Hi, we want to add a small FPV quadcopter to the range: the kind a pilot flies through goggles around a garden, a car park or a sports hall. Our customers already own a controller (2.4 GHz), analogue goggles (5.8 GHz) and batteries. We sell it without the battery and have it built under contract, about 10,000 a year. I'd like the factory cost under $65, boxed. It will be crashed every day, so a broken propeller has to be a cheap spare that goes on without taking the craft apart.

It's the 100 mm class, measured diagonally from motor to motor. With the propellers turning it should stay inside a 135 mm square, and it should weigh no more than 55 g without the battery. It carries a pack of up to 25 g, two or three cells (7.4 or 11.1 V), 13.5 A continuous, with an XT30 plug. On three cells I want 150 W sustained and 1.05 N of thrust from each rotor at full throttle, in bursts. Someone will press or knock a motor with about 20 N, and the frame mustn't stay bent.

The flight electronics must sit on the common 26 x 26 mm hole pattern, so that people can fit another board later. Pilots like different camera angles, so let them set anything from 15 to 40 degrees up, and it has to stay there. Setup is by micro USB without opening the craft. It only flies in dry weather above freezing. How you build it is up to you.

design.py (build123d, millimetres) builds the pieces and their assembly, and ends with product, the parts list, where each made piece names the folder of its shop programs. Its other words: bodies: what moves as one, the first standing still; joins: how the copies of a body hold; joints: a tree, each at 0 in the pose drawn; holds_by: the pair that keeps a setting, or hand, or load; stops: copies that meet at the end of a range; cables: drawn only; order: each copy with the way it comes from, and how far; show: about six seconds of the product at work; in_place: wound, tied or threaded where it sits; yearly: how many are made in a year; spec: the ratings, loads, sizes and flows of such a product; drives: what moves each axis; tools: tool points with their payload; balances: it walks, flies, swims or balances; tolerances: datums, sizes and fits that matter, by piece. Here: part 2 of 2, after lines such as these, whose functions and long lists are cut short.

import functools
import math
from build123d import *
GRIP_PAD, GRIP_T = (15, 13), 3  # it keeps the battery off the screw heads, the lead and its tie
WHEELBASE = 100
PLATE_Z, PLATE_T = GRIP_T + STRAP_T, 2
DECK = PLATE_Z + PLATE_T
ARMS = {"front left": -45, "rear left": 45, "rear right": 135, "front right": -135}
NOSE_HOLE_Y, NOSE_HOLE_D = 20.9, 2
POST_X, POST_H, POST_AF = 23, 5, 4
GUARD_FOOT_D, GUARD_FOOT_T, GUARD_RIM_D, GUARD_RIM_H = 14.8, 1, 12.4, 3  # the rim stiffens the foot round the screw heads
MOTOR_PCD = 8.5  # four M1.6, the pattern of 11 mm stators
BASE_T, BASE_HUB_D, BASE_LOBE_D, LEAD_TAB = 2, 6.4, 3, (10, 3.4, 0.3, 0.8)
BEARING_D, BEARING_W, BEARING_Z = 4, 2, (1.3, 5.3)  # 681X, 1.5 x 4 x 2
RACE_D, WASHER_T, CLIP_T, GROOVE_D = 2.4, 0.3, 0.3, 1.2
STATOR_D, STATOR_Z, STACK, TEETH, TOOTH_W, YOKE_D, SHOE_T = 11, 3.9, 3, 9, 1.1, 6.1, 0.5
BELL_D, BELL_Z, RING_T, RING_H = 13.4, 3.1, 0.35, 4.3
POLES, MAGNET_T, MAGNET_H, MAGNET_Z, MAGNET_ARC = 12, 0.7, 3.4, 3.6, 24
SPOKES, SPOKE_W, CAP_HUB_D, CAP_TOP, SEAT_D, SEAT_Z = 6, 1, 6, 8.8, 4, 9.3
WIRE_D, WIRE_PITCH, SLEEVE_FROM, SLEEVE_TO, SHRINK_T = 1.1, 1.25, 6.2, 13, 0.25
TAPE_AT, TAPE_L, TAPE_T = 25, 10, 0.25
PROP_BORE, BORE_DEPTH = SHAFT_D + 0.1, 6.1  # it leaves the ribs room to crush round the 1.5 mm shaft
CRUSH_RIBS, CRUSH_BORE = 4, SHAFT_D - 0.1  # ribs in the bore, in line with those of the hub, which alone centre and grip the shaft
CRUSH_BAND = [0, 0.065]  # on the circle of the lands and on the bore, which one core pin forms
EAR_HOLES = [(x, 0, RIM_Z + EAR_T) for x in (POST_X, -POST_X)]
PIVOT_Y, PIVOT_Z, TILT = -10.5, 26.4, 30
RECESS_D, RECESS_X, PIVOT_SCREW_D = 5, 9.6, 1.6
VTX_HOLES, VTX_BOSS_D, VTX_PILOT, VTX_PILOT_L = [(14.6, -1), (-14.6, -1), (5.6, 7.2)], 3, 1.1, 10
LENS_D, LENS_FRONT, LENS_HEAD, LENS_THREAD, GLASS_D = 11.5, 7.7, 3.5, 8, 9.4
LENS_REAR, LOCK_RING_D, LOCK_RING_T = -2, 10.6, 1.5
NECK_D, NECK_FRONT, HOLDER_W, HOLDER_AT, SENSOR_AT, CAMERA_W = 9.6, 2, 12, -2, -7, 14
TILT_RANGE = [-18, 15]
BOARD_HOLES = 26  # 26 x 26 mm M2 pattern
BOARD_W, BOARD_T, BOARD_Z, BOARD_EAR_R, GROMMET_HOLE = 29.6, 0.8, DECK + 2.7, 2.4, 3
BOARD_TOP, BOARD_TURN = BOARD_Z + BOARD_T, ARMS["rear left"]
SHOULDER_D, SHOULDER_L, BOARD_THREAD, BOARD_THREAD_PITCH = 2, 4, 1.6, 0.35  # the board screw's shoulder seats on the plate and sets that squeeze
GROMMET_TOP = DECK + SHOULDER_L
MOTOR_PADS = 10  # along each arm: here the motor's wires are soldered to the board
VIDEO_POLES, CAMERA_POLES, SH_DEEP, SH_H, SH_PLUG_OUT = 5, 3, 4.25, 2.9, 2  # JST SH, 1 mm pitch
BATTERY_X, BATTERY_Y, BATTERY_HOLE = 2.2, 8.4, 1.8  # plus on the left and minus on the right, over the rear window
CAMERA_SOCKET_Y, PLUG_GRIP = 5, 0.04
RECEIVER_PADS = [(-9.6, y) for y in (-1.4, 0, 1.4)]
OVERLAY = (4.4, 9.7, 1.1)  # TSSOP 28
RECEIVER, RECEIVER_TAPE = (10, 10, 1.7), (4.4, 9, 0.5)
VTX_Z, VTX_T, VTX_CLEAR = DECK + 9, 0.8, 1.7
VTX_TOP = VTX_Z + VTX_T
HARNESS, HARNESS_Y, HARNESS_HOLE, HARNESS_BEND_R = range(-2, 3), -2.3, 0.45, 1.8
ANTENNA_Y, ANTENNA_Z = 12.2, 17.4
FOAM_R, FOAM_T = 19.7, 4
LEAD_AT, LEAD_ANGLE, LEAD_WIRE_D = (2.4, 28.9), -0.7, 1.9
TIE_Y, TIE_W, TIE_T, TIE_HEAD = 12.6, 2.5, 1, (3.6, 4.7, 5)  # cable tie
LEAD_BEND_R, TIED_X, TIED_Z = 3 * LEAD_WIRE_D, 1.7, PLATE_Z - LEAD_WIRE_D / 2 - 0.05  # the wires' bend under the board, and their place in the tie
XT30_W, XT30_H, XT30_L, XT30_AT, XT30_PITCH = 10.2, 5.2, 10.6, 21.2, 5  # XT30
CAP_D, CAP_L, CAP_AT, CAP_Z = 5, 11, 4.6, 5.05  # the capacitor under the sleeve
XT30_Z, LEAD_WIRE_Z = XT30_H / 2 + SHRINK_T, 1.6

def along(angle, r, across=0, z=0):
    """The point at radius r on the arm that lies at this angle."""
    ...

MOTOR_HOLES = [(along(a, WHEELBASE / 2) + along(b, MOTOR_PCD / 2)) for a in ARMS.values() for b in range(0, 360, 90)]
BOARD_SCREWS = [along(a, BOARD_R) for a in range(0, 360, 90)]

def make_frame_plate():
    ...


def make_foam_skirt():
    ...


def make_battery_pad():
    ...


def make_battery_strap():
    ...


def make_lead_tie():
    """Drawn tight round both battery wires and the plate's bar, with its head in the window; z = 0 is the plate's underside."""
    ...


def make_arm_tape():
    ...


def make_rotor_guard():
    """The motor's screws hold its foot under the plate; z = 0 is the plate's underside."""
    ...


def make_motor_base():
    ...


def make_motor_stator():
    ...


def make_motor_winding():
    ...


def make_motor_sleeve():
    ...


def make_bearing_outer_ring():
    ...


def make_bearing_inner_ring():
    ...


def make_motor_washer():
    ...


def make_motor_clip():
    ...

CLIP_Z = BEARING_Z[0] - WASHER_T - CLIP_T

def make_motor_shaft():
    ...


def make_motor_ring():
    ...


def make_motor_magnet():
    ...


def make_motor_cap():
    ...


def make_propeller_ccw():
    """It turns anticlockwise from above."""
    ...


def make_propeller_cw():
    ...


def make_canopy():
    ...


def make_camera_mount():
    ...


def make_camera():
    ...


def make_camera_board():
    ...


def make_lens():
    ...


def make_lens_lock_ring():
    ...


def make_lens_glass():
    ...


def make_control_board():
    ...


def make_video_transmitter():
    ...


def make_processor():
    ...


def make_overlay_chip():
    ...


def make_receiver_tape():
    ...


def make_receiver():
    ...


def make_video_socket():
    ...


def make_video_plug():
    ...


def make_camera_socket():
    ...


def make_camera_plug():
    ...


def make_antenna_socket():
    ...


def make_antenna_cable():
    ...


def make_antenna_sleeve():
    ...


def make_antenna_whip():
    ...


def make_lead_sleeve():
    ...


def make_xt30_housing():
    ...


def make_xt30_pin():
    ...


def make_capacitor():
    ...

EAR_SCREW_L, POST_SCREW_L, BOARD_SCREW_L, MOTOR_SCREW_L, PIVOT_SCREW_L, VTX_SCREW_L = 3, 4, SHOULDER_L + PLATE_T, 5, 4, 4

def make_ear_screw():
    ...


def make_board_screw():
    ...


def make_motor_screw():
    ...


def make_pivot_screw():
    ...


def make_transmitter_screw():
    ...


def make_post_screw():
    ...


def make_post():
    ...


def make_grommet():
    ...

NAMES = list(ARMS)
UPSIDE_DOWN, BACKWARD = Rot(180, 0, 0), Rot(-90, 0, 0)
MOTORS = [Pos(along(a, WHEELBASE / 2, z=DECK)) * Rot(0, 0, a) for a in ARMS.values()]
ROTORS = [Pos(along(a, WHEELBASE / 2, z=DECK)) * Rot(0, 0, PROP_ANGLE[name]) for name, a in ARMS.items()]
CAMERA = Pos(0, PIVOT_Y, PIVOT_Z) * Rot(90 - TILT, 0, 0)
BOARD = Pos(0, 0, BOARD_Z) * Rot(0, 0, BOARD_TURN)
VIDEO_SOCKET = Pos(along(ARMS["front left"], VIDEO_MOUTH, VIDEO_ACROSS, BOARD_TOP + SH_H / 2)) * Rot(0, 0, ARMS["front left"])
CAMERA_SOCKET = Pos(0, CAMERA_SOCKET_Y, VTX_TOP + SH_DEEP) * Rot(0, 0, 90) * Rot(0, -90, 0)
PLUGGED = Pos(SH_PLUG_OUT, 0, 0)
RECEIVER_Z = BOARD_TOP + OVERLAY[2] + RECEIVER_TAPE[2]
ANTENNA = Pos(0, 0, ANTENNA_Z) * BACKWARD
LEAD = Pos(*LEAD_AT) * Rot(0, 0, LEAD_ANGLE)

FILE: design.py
SIDES = (1, -1)

if __name__ == "__main__":
    base, stator, winding, sleeve = make_motor_base(), make_motor_stator(), make_motor_winding(), make_motor_sleeve()
    outer_ring, inner_ring, washer, clip = make_bearing_outer_ring(), make_bearing_inner_ring(), make_motor_washer(), make_motor_clip()
    shaft, cap, ring, magnet = make_motor_shaft(), make_motor_cap(), make_motor_ring(), make_motor_magnet()
    motor_screw, tape, guard = make_motor_screw(), make_arm_tape(), make_rotor_guard()
    board_screw, grommet = make_board_screw(), make_grommet()
    assembly = Compound(children=[
        Pos(0, 0, PLATE_Z) * make_frame_plate(),  # Frame plate-1
        Pos(0, 0, PLATE_Z - GRIP_T) * make_battery_pad(),  # Battery pad-1
        Pos(0, 0, (DECK + PLATE_Z - GRIP_T) / 2) * make_battery_strap(),  # Battery strap-1
        Pos(0, 0, DECK) * make_foam_skirt(),  # Foam skirt-1
        *[Pos(along(a, WHEELBASE / 2, z=PLATE_Z)) * Rot(0, 0, a) * guard for a in ARMS.values()],  # Rotor guard
        *[Pos(along(a, TAPE_AT, z=DECK)) * Rot(0, 0, a) * tape for a in ARMS.values()],  # Arm tape
        *[at * base for at in MOTORS],  # Motor base
        *[at * stator for at in MOTORS],  # Motor stator
        *[at * winding for at in MOTORS],  # Motor winding
        *[at * sleeve for at in MOTORS],  # Motor sleeve
        *[at * Pos(0, 0, z) * outer_ring for at in MOTORS for z in BEARING_Z],  # Bearing outer ring
        *[at * Pos(0, 0, z) * inner_ring for at in ROTORS for z in BEARING_Z],  # Bearing inner ring
        *[at * shaft for at in ROTORS],  # Motor shaft
        *[at * Pos(0, 0, CLIP_Z + CLIP_T) * washer for at in ROTORS],  # Motor washer
        *[at * Pos(0, 0, CLIP_Z) * clip for at in ROTORS],  # Motor clip
        *[at * cap for at in ROTORS],  # Motor cap
        *[at * Pos(0, 0, BELL_Z) * ring for at in ROTORS],  # Motor ring
        *[at * Pos(0, 0, MAGNET_Z) * Rot(0, 0, k * 360 / POLES) * magnet for at in ROTORS for k in range(POLES)],  # Motor magnet
        *[Pos(p.X, p.Y, PLATE_Z - GUARD_FOOT_T) * UPSIDE_DOWN * motor_screw for p in MOTOR_HOLES],  # Motor screw
        *[at * Pos(0, 0, SEAT_Z) * make_propeller_ccw() for at in ROTORS[0::2]],  # Propeller CCW
        *[at * Pos(0, 0, SEAT_Z) * make_propeller_cw() for at in ROTORS[1::2]],  # Propeller CW
        BOARD * make_control_board(),  # Control board-1
        BOARD * UPSIDE_DOWN * make_processor(),  # Processor-1
        BOARD * Pos(0, 0, BOARD_T) * make_overlay_chip(),  # Overlay chip-1
        VIDEO_SOCKET * make_video_socket(),  # Video socket-1
        VIDEO_SOCKET * PLUGGED * make_video_plug(),  # Video plug-1
        *[Pos(p.X, p.Y, DECK) * grommet for p in BOARD_SCREWS],  # Grommet
        *[Pos(p.X, p.Y, GROMMET_TOP) * board_screw for p in BOARD_SCREWS],  # Board screw
        BOARD * Pos(0, 0, BOARD_T + OVERLAY[2]) * make_receiver_tape(),  # Receiver tape-1
        BOARD * Pos(0, 0, RECEIVER_Z - BOARD_Z) * make_receiver(),  # Receiver-1
        *[Pos(s * POST_X, 0, DECK) * make_post() for s in SIDES],  # Post
        *[Pos(s * POST_X, 0, PLATE_Z) * UPSIDE_DOWN * make_post_screw() for s in SIDES],  # Post screw
        Pos() * make_canopy(),  # Canopy-1
        *[Pos(at) * Rot(0, 0, 20) * make_ear_screw() for at in EAR_HOLES],  # Ear screw
        CAMERA * make_camera_mount(),  # Camera mount-1
        CAMERA * make_camera(),  # Camera-1
        CAMERA * make_camera_board(),  # Camera board-1
        CAMERA * make_lens(),  # Lens-1
        CAMERA * make_lens_glass(),  # Lens glass-1
        CAMERA * make_lens_lock_ring(),  # Lens lock ring-1
        *[Pos(s * RECESS_X, PIVOT_Y, PIVOT_Z) * Rot(0, s * 90, 0) * make_pivot_screw() for s in SIDES],  # Pivot screw
        Pos(0, 0, VTX_Z) * make_video_transmitter(),  # Video transmitter-1
        *[Pos(x, y, VTX_Z) * UPSIDE_DOWN * make_transmitter_screw() for x, y in VTX_HOLES],  # Transmitter screw
        CAMERA_SOCKET * make_camera_socket(),  # Camera socket-1
        CAMERA_SOCKET * PLUGGED * make_camera_plug(),  # Camera plug-1
        Pos(0, ANTENNA_Y, VTX_TOP) * make_antenna_socket(),  # Antenna socket-1
        Pos(0, ANTENNA_Y, VTX_TOP) * make_antenna_cable(),  # Antenna cable-1
        ANTENNA * make_antenna_sleeve(),  # Antenna sleeve-1
        ANTENNA * make_antenna_whip(),  # Antenna whip-1
        LEAD * make_lead_sleeve(),  # Lead sleeve-1
        LEAD * make_xt30_housing(),  # XT30 housing-1
        *[LEAD * Pos(s * XT30_PITCH / 2, XT30_AT, XT30_Z) * BACKWARD * make_xt30_pin() for s in SIDES],  # XT30 pin
        LEAD * Pos(0, CAP_AT, CAP_Z) * BACKWARD * make_capacitor(),  # Capacitor-1
        Pos(0, TIE_Y, PLATE_Z) * make_lead_tie(),  # Lead tie-1
    ])


# ---------------------------------------------------------------- wiring
def stop(place, point, way, body="frame"):
    """A point of a cable and its direction there, both given in a piece's own coordinates."""
    here = (place * Pos(point)).position
    return [body, list(here), list(((place * Pos(Vector(point) + Vector(way))).position - here).normalized())]


def wire(d, finish, *stops):
    return {"d": d, "finish": finish, "through": list(stops)}


def motor_wire(angle, across):
    arm, lead, taped = Rot(0, 0, angle), DECK + LEAD_TAB[3] + WIRE_D / 2 + 0.05, DECK + WIRE_D / 2 + 0.05
    way = [(WHEELBASE / 2 - 5.3, lead, 0), (WHEELBASE / 2 - SLEEVE_TO + 0.4, lead, 0), (TAPE_AT + TAPE_L - 1.4, taped + 0.1, -0.1), (TAPE_AT + 1.2, taped, 0), (22.6, DECK + 2.6, 1.3),
           (18.4, DECK + FOAM_T + 0.9, 0.1), (MOTOR_PADS, BOARD_TOP + WIRE_D / 2 - 0.1, -0.2)]
    return wire(WIRE_D, "black rubber", *[stop(arm, (r, across, z), (-1, 0, rise)) for r, z, rise in way])


def battery_wire(side, finish):
    """It is soldered through the board, bends down through the rear window, passes the tie and leaves under the plate."""
    knee, across = LEAD_BEND_R * math.sqrt(0.5), (BATTERY_X + TIED_X) / 2
    return wire(LEAD_WIRE_D, finish, stop(Pos(), (side * BATTERY_X, BATTERY_Y, BOARD_Z), (0, 0, -1)),
                stop(Pos(), (side * across, BATTERY_Y + LEAD_BEND_R - knee, BOARD_Z - knee), (-side * 0.15, 1, -1)), stop(Pos(), (side * TIED_X, BATTERY_Y + LEAD_BEND_R, TIED_Z), (0, 1, 0)),
                stop(Pos(), (LEAD_AT[0] / 2 + side * TIED_X, NOSE_HOLE_Y + 1, TIED_Z - 0.1), (0.15, 1, -0.05)),
                stop(LEAD, (side * 1.1, 0, 2.3), (0, 1, -0.15)), stop(LEAD, (side * 1.05, CAP_AT + 0.5, LEAD_WIRE_Z), (0, 1, 0)), stop(LEAD, (side * 1.05, CAP_AT + CAP_L - 2, LEAD_WIRE_Z), (0, 1, 0)),
                stop(LEAD, (side * (XT30_PITCH / 2 - 0.2), XT30_AT - 1.4, XT30_Z - 0.2), (side * 0.25, 1, 0.2)))


def capacitor_leg(side):
    return wire(0.5, "tin", stop(LEAD, (side * 1.25, CAP_AT + CAP_L, CAP_Z), (0, 1, -0.2)), stop(LEAD, (side * (XT30_PITCH / 2 - 0.3), XT30_AT - 1.2, XT30_Z + 1.3), (side * 0.2, 1, -0.2)))


def video_wire(pole, finish):
    """The harness is 50 long and lies in a loop through the chin and the right cheek, so that the hood can lean on two guard rings while it is plugged in."""
    # middle of the harness and its heading, heights from the transmitter's underside, and the step from one wire to the next
    loop = [((5.6, -15.5, -1.8), (0, -0.4, 0.9), (0.1, 0.7, 0)), ((2.6, -16.8, 1), (-1, -0.1, 0.1), (0, 0.7, 0.1)), ((-2.8, -16.2, 0.5), (-0.9, 0.4, -0.2), (0.3, 0.4, 0.5)),
            ((-9.2, -11, 0.3), (-0.8, 0.6, 0), (0.4, 0.1, 0.6)), ((-12.5, -7, 0.2), (-0.2, 1, -0.1), (-0.1, -0.1, 0.7)), ((-9.2, -4.5, 0), (0.9, -0.4, 0.1), (-0.3, -0.2, 0.6)),
            ((-4.1, -7.5, -0.8), (1, -0.1, -0.2), (0, -0.7, 0.1))]
    pad = [stop(Pos(pole, HARNESS_Y, VTX_Z), (0, -HARNESS_BEND_R, -HARNESS_BEND_R), (0, 1, 0)), stop(Pos(pole, HARNESS_Y, VTX_Z), (0, 0, 0), (0, 0, 1))]
    return wire(0.6, finish, stop(VIDEO_SOCKET, (SH_PLUG_OUT, pole, 0), (1, 0, 0)), *[stop(Pos(0, 0, VTX_Z), Vector(at) + Vector(step) * pole, way) for at, way, step in loop], *pad)


def camera_wire(x, finish):
    """Its loop follows the tilt, and lets the transmitter be drawn out of the canopy to reach the plug."""
    loop = [(0.1, 8.2, -0.2, -1), (-2.2, 3.4, -0.1, -1), (-0.4, 1.6, 1, 0), (1.4, 3.4, 0, 1), (1.4, 6.4, 0, 1), (3.2, 8.2, 1, 0), (CAMERA_SOCKET_Y, SH_DEEP + SH_PLUG_OUT, 0, -1)]
    return wire(0.6, finish, stop(CAMERA, (x, 5.5, SENSOR_AT - 0.8), (0, -0.3, -1), "camera"), *[stop(Pos(0, 0, VTX_TOP), (x, y, z), (0, dy, dz)) for y, z, dy, dz in loop])


def receiver_antenna():
    """Thin coaxial cable leads out of the stack; its last 31 mm, a quarter wave, are unscreened and stand in the hood, up the left wall and across the crown."""
    way = [((2.4, -3.6, 1.1), (0.3, -0.4, 0.9)), ((6, -5.8, 3.2), (1, -0.2, 0.1)), ((9.8, -5.6, 7), (0, 0, 1)), ((9.6, -5.4, 19), (-0.1, 0, 1)), ((5.6, -5.6, 24), (-1, -0.1, 0.5)), ((-5, -6.4, 24.3), (-1, 0, -0.3))]
    return wire(0.8, "grey plastic", *[stop(Pos(0, 0, RECEIVER_Z), at, heading) for at, heading in way])


def receiver_wire(pad, finish):
    return wire(0.6, finish, stop(Pos(), (-RECEIVER[0] / math.sqrt(2) + abs(pad[1]) + 0.1, pad[1], RECEIVER_Z + BOARD_T / 2), (-1, 0, 0)), stop(Pos(), (*pad, BOARD_TOP), (0, 0, -1)))


def copies(name, count, first=1):
    return [f"{name}-{k}" for k in range(first, first + count)]


def stator_copies(i):
    return [f"Motor {n}-{i}" for n in ("base", "stator", "winding", "sleeve")] + copies("Bearing outer ring", 2, 2 * i - 1)


def rotor_copies(i):
    return [f"Motor {n}-{i}" for n in ("shaft", "washer", "clip", "cap", "ring")] + copies("Bearing inner ring", 2, 2 * i - 1) + copies("Motor magnet", POLES, POLES * (i - 1) + 1)


def thread(male, d, pitch, start, end):
    return {"male": male, "d": d, "pitch": pitch, "from": list(start), "to": list(end)}


def screw(name, d, pitch, length, grams):
    return {"bought": name, "material": "steel", "finish": "blackened steel", "grams": grams, "threads": [thread(True, d, pitch, (0, 0, 0), (0, 0, -length))]}


def part_of(unit, material, finish, grams, **more):
    return {"bought": unit, "material": material, "finish": finish, "grams": grams, **more}


MOTOR = "brushless outrunner motor 1103, 8000 KV, 11.1 V 3.4 A, 6 A peak, shaft 1.5"
CAMERA_UNIT = "nano FPV camera 5 V 0.6 W, 1/3 inch CMOS, 1200 lines, with its 2.1 mm lens focused and locked"
ANTENNA_UNIT = "sleeve dipole antenna 5.8 GHz with U.FL plug"
PIGTAIL = "battery pigtail, XT30 plug 15 A, 30 A peak, with capacitor 100 uF 25 V"
PROPS = ["Propeller CCW-1", "Propeller CW-1", "Propeller CCW-2", "Propeller CW-2"]
CAMERA_COPIES = ["Camera-1", "Camera board-1", "Lens-1", "Lens glass-1", "Lens lock ring-1"]
UNDER_LENS = stop(CAMERA, (0, 0, 0), (0, -1, 0))[2]
UP, DOWN = [0, 0, 1], [0, 0, -1]
RATED_AMPS, PEAK_AMPS, TORQUE_PER_AMP = 3.4, 6, 60 / (2 * math.pi * 8000)
SPIN = {name: (-1) ** k for k, name in enumerate(NAMES)}

product = {
    "name": "FPV quadcopter",
    "yearly": 10000,
    "balances": True,
    "pieces": {
        "Frame plate": {"folder": "frame_plate", "material": "aluminium 7075-T6", "finish": "black anodised",
                        "threads": [thread(False, BOARD_THREAD, BOARD_THREAD_PITCH, p, p + Vector(0, 0, PLATE_T)) for p in BOARD_SCREWS]},
        "Canopy": {"folder": "canopy", "material": "PP", "finish": "#2c2c30 plastic"},
        "Camera mount": {"folder": "camera_mount", "material": "PA6", "finish": "black plastic"},
        "Propeller CCW": {"folder": "propeller_ccw", "material": "PC", "finish": "#57494d clear"},
        "Propeller CW": {"folder": "propeller_cw", "material": "PC", "finish": "#57494d clear"},
        "Foam skirt": {"folder": "foam_skirt", "material": "foam", "finish": "black foam"},
        "Battery pad": {"folder": "battery_pad", "material": "rubber", "finish": "black rubber"},
        "Rotor guard": {"folder": "rotor_guard", "material": "PP", "finish": "#2c2c30 plastic"},
        "Control board": {"folder": "control_board", "material": "FR4", "finish": "black plastic"},
        "Video transmitter": {"folder": "video_transmitter", "material": "FR4", "finish": "black plastic"},
        "Motor base": part_of(MOTOR, "aluminium 7075", "black anodised", 0.38, threads=[thread(False, 1.6, 0.35, along(a, MOTOR_PCD / 2), along(a, MOTOR_PCD / 2, z=BASE_T)) for a in range(45, 360, 90)]),
        "Motor stator": part_of(MOTOR, "silicon steel", "#3d4a2c paint", 0.93),
        "Motor winding": part_of(MOTOR, "copper", "copper", 0.5),
        "Motor sleeve": part_of(MOTOR, "polyolefin", "#2e2b2e plastic", 0.02),
        "Bearing outer ring": part_of(MOTOR, "bearing steel", "steel", 0.08),
        "Bearing inner ring": part_of(MOTOR, "bearing steel", "steel", 0.04),
        "Motor shaft": part_of(MOTOR, "stainless steel", "steel", 0.19),
        "Motor washer": part_of(MOTOR, "brass", "brass", 0.007),
        "Motor clip": part_of(MOTOR, "spring steel", "blackened steel", 0.01),
        "Motor cap": part_of(MOTOR, "aluminium 7075", "black anodised", 0.18),
        "Motor ring": part_of(MOTOR, "steel", "#17171a paint", 0.48),
        "Motor magnet": part_of(MOTOR, "neodymium", "nickel", 0.04),
        # Motor, board, post and ear screws go in with thread locker; the joins don't list it
        "Motor screw": {"bought": f"ISO7045 M1.6x{MOTOR_SCREW_L}", "finish": "blackened steel"},
        "Arm tape": part_of("acetate cloth tape 10 mm", "fabric", "#2a2a2c fabric", 0.04),
        "Battery strap": part_of("hook-and-loop strap 10 x 115", "fabric", "black fabric", 0.5),
        "Lead tie": part_of("cable tie 2.5 x 100, nylon, 80 N", "PA66", "black plastic", 0.12, flexible=True),
        "Processor": part_of("microcontroller STM32F411CEU6, 3.3 V", "epoxy", "black plastic", 0.1),
        "Overlay chip": part_of("video overlay chip AT7456E, 3.3 V", "epoxy", "black plastic", 0.1),
        "Video socket": part_of("JST SH socket, 5 poles, right angle", "PA66", "white plastic", 0.1),
        "Video plug": part_of("JST SH plug, 5 poles", "PBT", "white plastic", 0.06),
        "Camera socket": part_of("JST SH socket, 3 poles, upright", "PA66", "white plastic", 0.07),
        "Camera plug": part_of("JST SH plug, 3 poles", "PBT", "white plastic", 0.04),
        "Grommet": part_of("damping grommet M2 for a 3 mm hole", "rubber", "black rubber", 0.04),
        "Board screw": part_of(f"wafer head shoulder screw {SHOULDER_D} x {SHOULDER_L}, M{BOARD_THREAD}", "steel", "blackened steel", 0.18, threads=[thread(True, BOARD_THREAD, BOARD_THREAD_PITCH, (0, 0, -SHOULDER_L), (0, 0, -BOARD_SCREW_L))]),
        "Receiver": part_of("radio receiver 2.4 GHz, 5 V 0.2 W, serial output, with wire antenna", "FR4", "#20304a plastic", 0.7),
        "Receiver tape": part_of("double-sided foam tape 0.5 mm", "foam", "grey foam", 0.01),
        "Post": part_of(f"aluminium hexagon standoff M2 x {POST_H}", "aluminium 7075", "black anodised", 0.16, threads=[thread(False, 2, 0.4, (0, 0, 0), (0, 0, POST_H))]),
        "Post screw": {"bought": f"ISO4762 M2x{POST_SCREW_L}", "finish": "blackened steel"},
        "Ear screw": screw(f"pan head screw JIS B1111 M2 x {EAR_SCREW_L}", 2, 0.4, EAR_SCREW_L, 0.14),
        "Pivot screw": screw(f"pan head screw for plastics 1.6 x {PIVOT_SCREW_L}", PIVOT_SCREW_D, -0.6, PIVOT_SCREW_L, 0.1),
        "Transmitter screw": {"bought": f"TAPPING 1.4x{VTX_SCREW_L}", "finish": "blackened steel"},
        "Camera": part_of(CAMERA_UNIT, "PC", "black plastic", 0.7, threads=[thread(False, LENS_THREAD, 0.5, (0, 0, NECK_FRONT), (0, 0, SENSOR_AT + 2))]),
        "Camera board": part_of(CAMERA_UNIT, "FR4", "#14301c plastic", 0.6),
        "Lens": part_of(CAMERA_UNIT, "PC", "black plastic", 0.8, threads=[thread(True, LENS_THREAD, 0.5, (0, 0, LENS_FRONT - LENS_HEAD), (0, 0, LENS_REAR))]),
        "Lens glass": part_of(CAMERA_UNIT, "glass", "#15151c clear", 0.2),
        "Lens lock ring": part_of(CAMERA_UNIT, "PC", "black plastic", 0.06, threads=[thread(False, LENS_THREAD, 0.5, (0, 0, NECK_FRONT), (0, 0, NECK_FRONT + LOCK_RING_T))]),
        "Antenna socket": part_of("U.FL socket", "brass", "gold", 0.02),
        "Antenna cable": part_of(ANTENNA_UNIT, "copper and FEP", "copper", 0.25),
        "Antenna sleeve": part_of(ANTENNA_UNIT, "brass in heat-shrink", "#3a3a3d plastic", 0.5),
        "Antenna whip": part_of(ANTENNA_UNIT, "PTFE", "white plastic", 0.02),
        "Lead sleeve": part_of(PIGTAIL, "polyolefin", "#38353a plastic", 0.25),
        "XT30 housing": part_of(PIGTAIL, "PA66", "#f2c40f plastic", 0.45),
        "XT30 pin": part_of(PIGTAIL, "brass", "gold", 0.28),
        "Capacitor": part_of(PIGTAIL, "aluminium", "black plastic", 0.55),
    },
    "tolerances": {name: {"features": [{"at": [0, 0, BORE_DEPTH / 2], "d": d, "size": CRUSH_BAND} for d in (CRUSH_BORE, PROP_BORE)]} for name in ("Propeller CCW", "Propeller CW")},
    "bodies": {"frame": ["Frame plate-1"], **{f"{name} rotor": [*rotor_copies(i + 1), PROPS[i]] for i, name in enumerate(NAMES)}, "camera": ["Camera mount-1", *CAMERA_COPIES, "Pivot screw-1", "Pivot screw-2"]},
    "joins": [*[[PROPS[i], f"Motor shaft-{i + 1}", "press"] for i in range(4)],
              *[[tape, "Frame plate-1", "glue"] for tape in copies("Arm tape", 4)],
              ["Foam skirt-1", "Frame plate-1", "glue"], ["Battery pad-1", "Frame plate-1", "glue"],
              *[[part, "Control board-1", "solder"] for part in ("Processor-1", "Overlay chip-1", "Video socket-1")],
              *[[part, "Video transmitter-1", "solder"] for part in ("Camera socket-1", "Antenna socket-1")],
              # The plugs hold by their friction locks, and the antenna's plug snaps on
              ["Video plug-1", "Video socket-1", "press"], ["Camera plug-1", "Camera socket-1", "press"], ["Antenna cable-1", "Antenna socket-1", "press"],
              ["Receiver tape-1", "Overlay chip-1", "glue"], ["Receiver-1", "Receiver tape-1", "glue"], ["Lead tie-1", "Frame plate-1", "tie"],
              ["Camera mount-1", "Camera-1", "snap"], ["Antenna cable-1", "Canopy-1", "snap"], ["Camera board-1", "Camera-1", "glue"], ["Lens glass-1", "Lens-1", "glue"]],

    "joints": [*[{"name": name, "type": "hinge", "on": "frame", "moves": f"{name} rotor", "at": list(along(a, WHEELBASE / 2, z=DECK + STATOR_Z)), "axis": UP} for name, a in ARMS.items()],
               {"name": "camera tilt", "type": "hinge", "on": "frame", "moves": "camera", "at": [0, PIVOT_Y, PIVOT_Z], "axis": [-1, 0, 0], "range": TILT_RANGE, "holds_by": ["Camera mount-1", "Canopy-1"]}],
    "stops": [{"joint": "camera tilt", "at": at, "between": [copy, "Canopy-1"]} for at, copy in zip(TILT_RANGE, ("Lens-1", "Camera mount-1"))],
    # The craft hovers at 21,000 rpm. At 3.4 A a motor, the battery's lasting current, each propeller lifts 57 g at 37,000 rpm; at the motor's peak of 6 A, 105 g at 50,000 rpm.
    "drives": [{"joint": name, "by": [f"Motor stator-{i + 1}", f"Motor ring-{i + 1}"], "rated": round(RATED_AMPS * TORQUE_PER_AMP, 4), "peak": round(PEAK_AMPS * TORQUE_PER_AMP, 4), "speed": 50000 * 6, "brake": False} for i, name in enumerate(NAMES)],
    "tools": [{"on": "Frame plate-1", "at": [0, 0, PLATE_Z - GRIP_T], "payload_kg": 0.025}],  # the three-cell battery, which is sold apart
    # Battery rail: 7.4 or 11.1 V, 13.5 A lasting and 24 A in bursts, from the XT30 plug by the red and black wires, which are tied to the plate, to the control board; the capacitor lies across the plug.
    # the board measures the battery's voltage and current.
    # Each motor: its own controller and three half bridges of 12 A transistors, each with a gate driver, on the control board, by three wires soldered to it. It commutates on back EMF, brakes electrically and turns the current down, not off, above 100 °C.
    # 5 V rail: 0.8 A from the board's step-down converter, on battery only, by the video harness to the transmitter and on to the camera; a 3.3 V regulator on it feeds the four speed controllers.
    # 4.5 V rail: 0.25 A through a 1 A diode from the 5 V rail or another from USB, to the receiver by its soldered wires. USB reaches neither the video parts nor the bridges; a TVS array guards its data lines.
    # 3.3 V rail: 0.2 A from a linear regulator on the 4.5 V rail, to the processor, the inertial sensor and the overlay chip.
    # The transmitter sends 25 mW until the craft is armed, so that it stays cool on the ground.
    # Video: camera, camera plug, transmitter board, harness, overlay chip, harness, transmitter, antenna. The fifth wire of the harness sets channel and power.
    # Stop: the pilot's disarm switch or loss of signal, by the receiver's serial wire, shuts all four bridges; pulling the XT30 plug isolates the craft.
    "cables": [*[motor_wire(a, k * WIRE_PITCH) for a in ARMS.values() for k in (-1, 0, 1)],
               battery_wire(1, "#e8362c rubber"), battery_wire(-1, "black rubber"), capacitor_leg(1), capacitor_leg(-1),
               *[video_wire(x, f"{colour} plastic") for x, colour in zip(HARNESS, ("red", "black", "yellow", "white", "blue"))],
               *[camera_wire(x, f"{colour} plastic") for x, colour in zip(range(-1, 2), ("red", "black", "yellow"))],
               *[receiver_wire(pad, f"{colour} plastic") for pad, colour in zip(RECEIVER_PADS, ("red", "black", "yellow"))], receiver_antenna()],
    "order": [
        {"put": ["Frame plate-1"]},
        {"put": ["Battery pad-1"], "from": DOWN, "travel": 10},
        {"put": ["Battery strap-1"], "in_place": "wound"},
        *[{"put": [f"Rotor guard-{i + 1}"], "path": [[0, 0, -1], list(along(a, 40))]} for i, a in enumerate(ARMS.values())],  # each slides on from its arm's end
        *[{"put": stator_copies(i) + rotor_copies(i), "from": UP, "travel": 15} for i in range(1, 5)],
        {"put": copies("Motor screw", 16), "from": DOWN, "travel": 10},
        {"put": ["Foam skirt-1"], "from": UP, "travel": 10},
        {"group": "stack", "steps": [{"put": ["Control board-1"]},
                                     {"put": ["Processor-1"], "from": DOWN, "travel": 8},
                                     {"put": ["Overlay chip-1", "Video socket-1"], "from": UP, "travel": 8},
                                     *[{"put": [f"Grommet-{i + 1}"], "from": list(p.normalized()), "travel": 8} for i, p in enumerate(BOARD_SCREWS)]]},
        {"put": ["@stack"], "from": UP, "travel": 15},
        {"put": copies("Board screw", 4), "from": UP, "travel": 12},
        {"put": ["Lead sleeve-1", "XT30 housing-1", "XT30 pin-1", "XT30 pin-2", "Capacitor-1"], "from": [0, 1, 0], "travel": 15},  # its wires go up on both sides of the bar, and are soldered from above
        {"put": ["Lead tie-1"], "in_place": "tied"},
        {"put": ["Receiver tape-1"], "from": UP, "travel": 8},
        {"put": ["Receiver-1"], "from": UP, "travel": 8},
        {"put": copies("Arm tape", 4), "in_place": "wound"},
        {"put": copies("Post", 2), "from": UP, "travel": 10},
        {"put": copies("Post screw", 2), "from": DOWN, "travel": 10},
        {"group": "hood", "steps": [{"put": ["Canopy-1"]},
                                    {"group": "eye", "steps": [{"put": CAMERA_COPIES}, {"put": ["Camera mount-1"], "from": UNDER_LENS, "travel": 14}]},
                                    {"put": ["@eye"], "path": [[0, 3, -1.7], [0, 0, -30]]},
                                    *[{"put": [f"Pivot screw-{i + 1}"], "from": [s, 0, 0], "travel": 12} for i, s in enumerate(SIDES)],
                                    {"group": "radio", "steps": [{"put": ["Video transmitter-1"]},
                                                                 {"put": ["Camera socket-1", "Antenna socket-1"], "from": UP, "travel": 8},
                                                                 {"put": ["Camera plug-1"], "from": UP, "travel": 8},
                                                                 {"put": ["Antenna cable-1", "Antenna sleeve-1", "Antenna whip-1"], "from": UP, "travel": 8}]},
                                    {"put": ["@radio"], "from": DOWN, "travel": 20},
                                    {"put": copies("Transmitter screw", len(VTX_HOLES)), "from": DOWN, "travel": 12}]},
        {"put": ["Video plug-1"], "path": [list(along(ARMS["front left"], 3.2)), [0, 0, 10]]},  # it hangs on the transmitter's harness, and goes in while the hood leans on two guard rings
        {"put": ["@hood"], "from": UP, "travel": 20},
        {"put": copies("Ear screw", 2), "from": UP, "travel": 10},
        {"put": PROPS, "from": UP, "travel": 12}],
    "show": [{"move": {"camera tilt": -14}, "seconds": 0.7}, {"move": {"camera tilt": 10}, "seconds": 0.8},
             {"move": {name: 360 * way for name, way in SPIN.items()}, "seconds": 1.5},
             {"move": {name: 3600 * way for name, way in SPIN.items()}, "seconds": 3, "steady": True}],
    "spec": {"grams": 50.2, "volts": 11.1, "watts": 150, "mates": [["Frame plate-1", f"holes {BOARD_HOLES}"]],  # the lasting power; bursts reach 270 W
             "loads": [{"on": copy, "newtons": 1.05, "way": UP} for copy in copies("Motor base", 4)]  # full thrust
             + [{"on": "Motor base-1", "newtons": 20, "way": DOWN}]},  # a finger or a knock on one motor
}
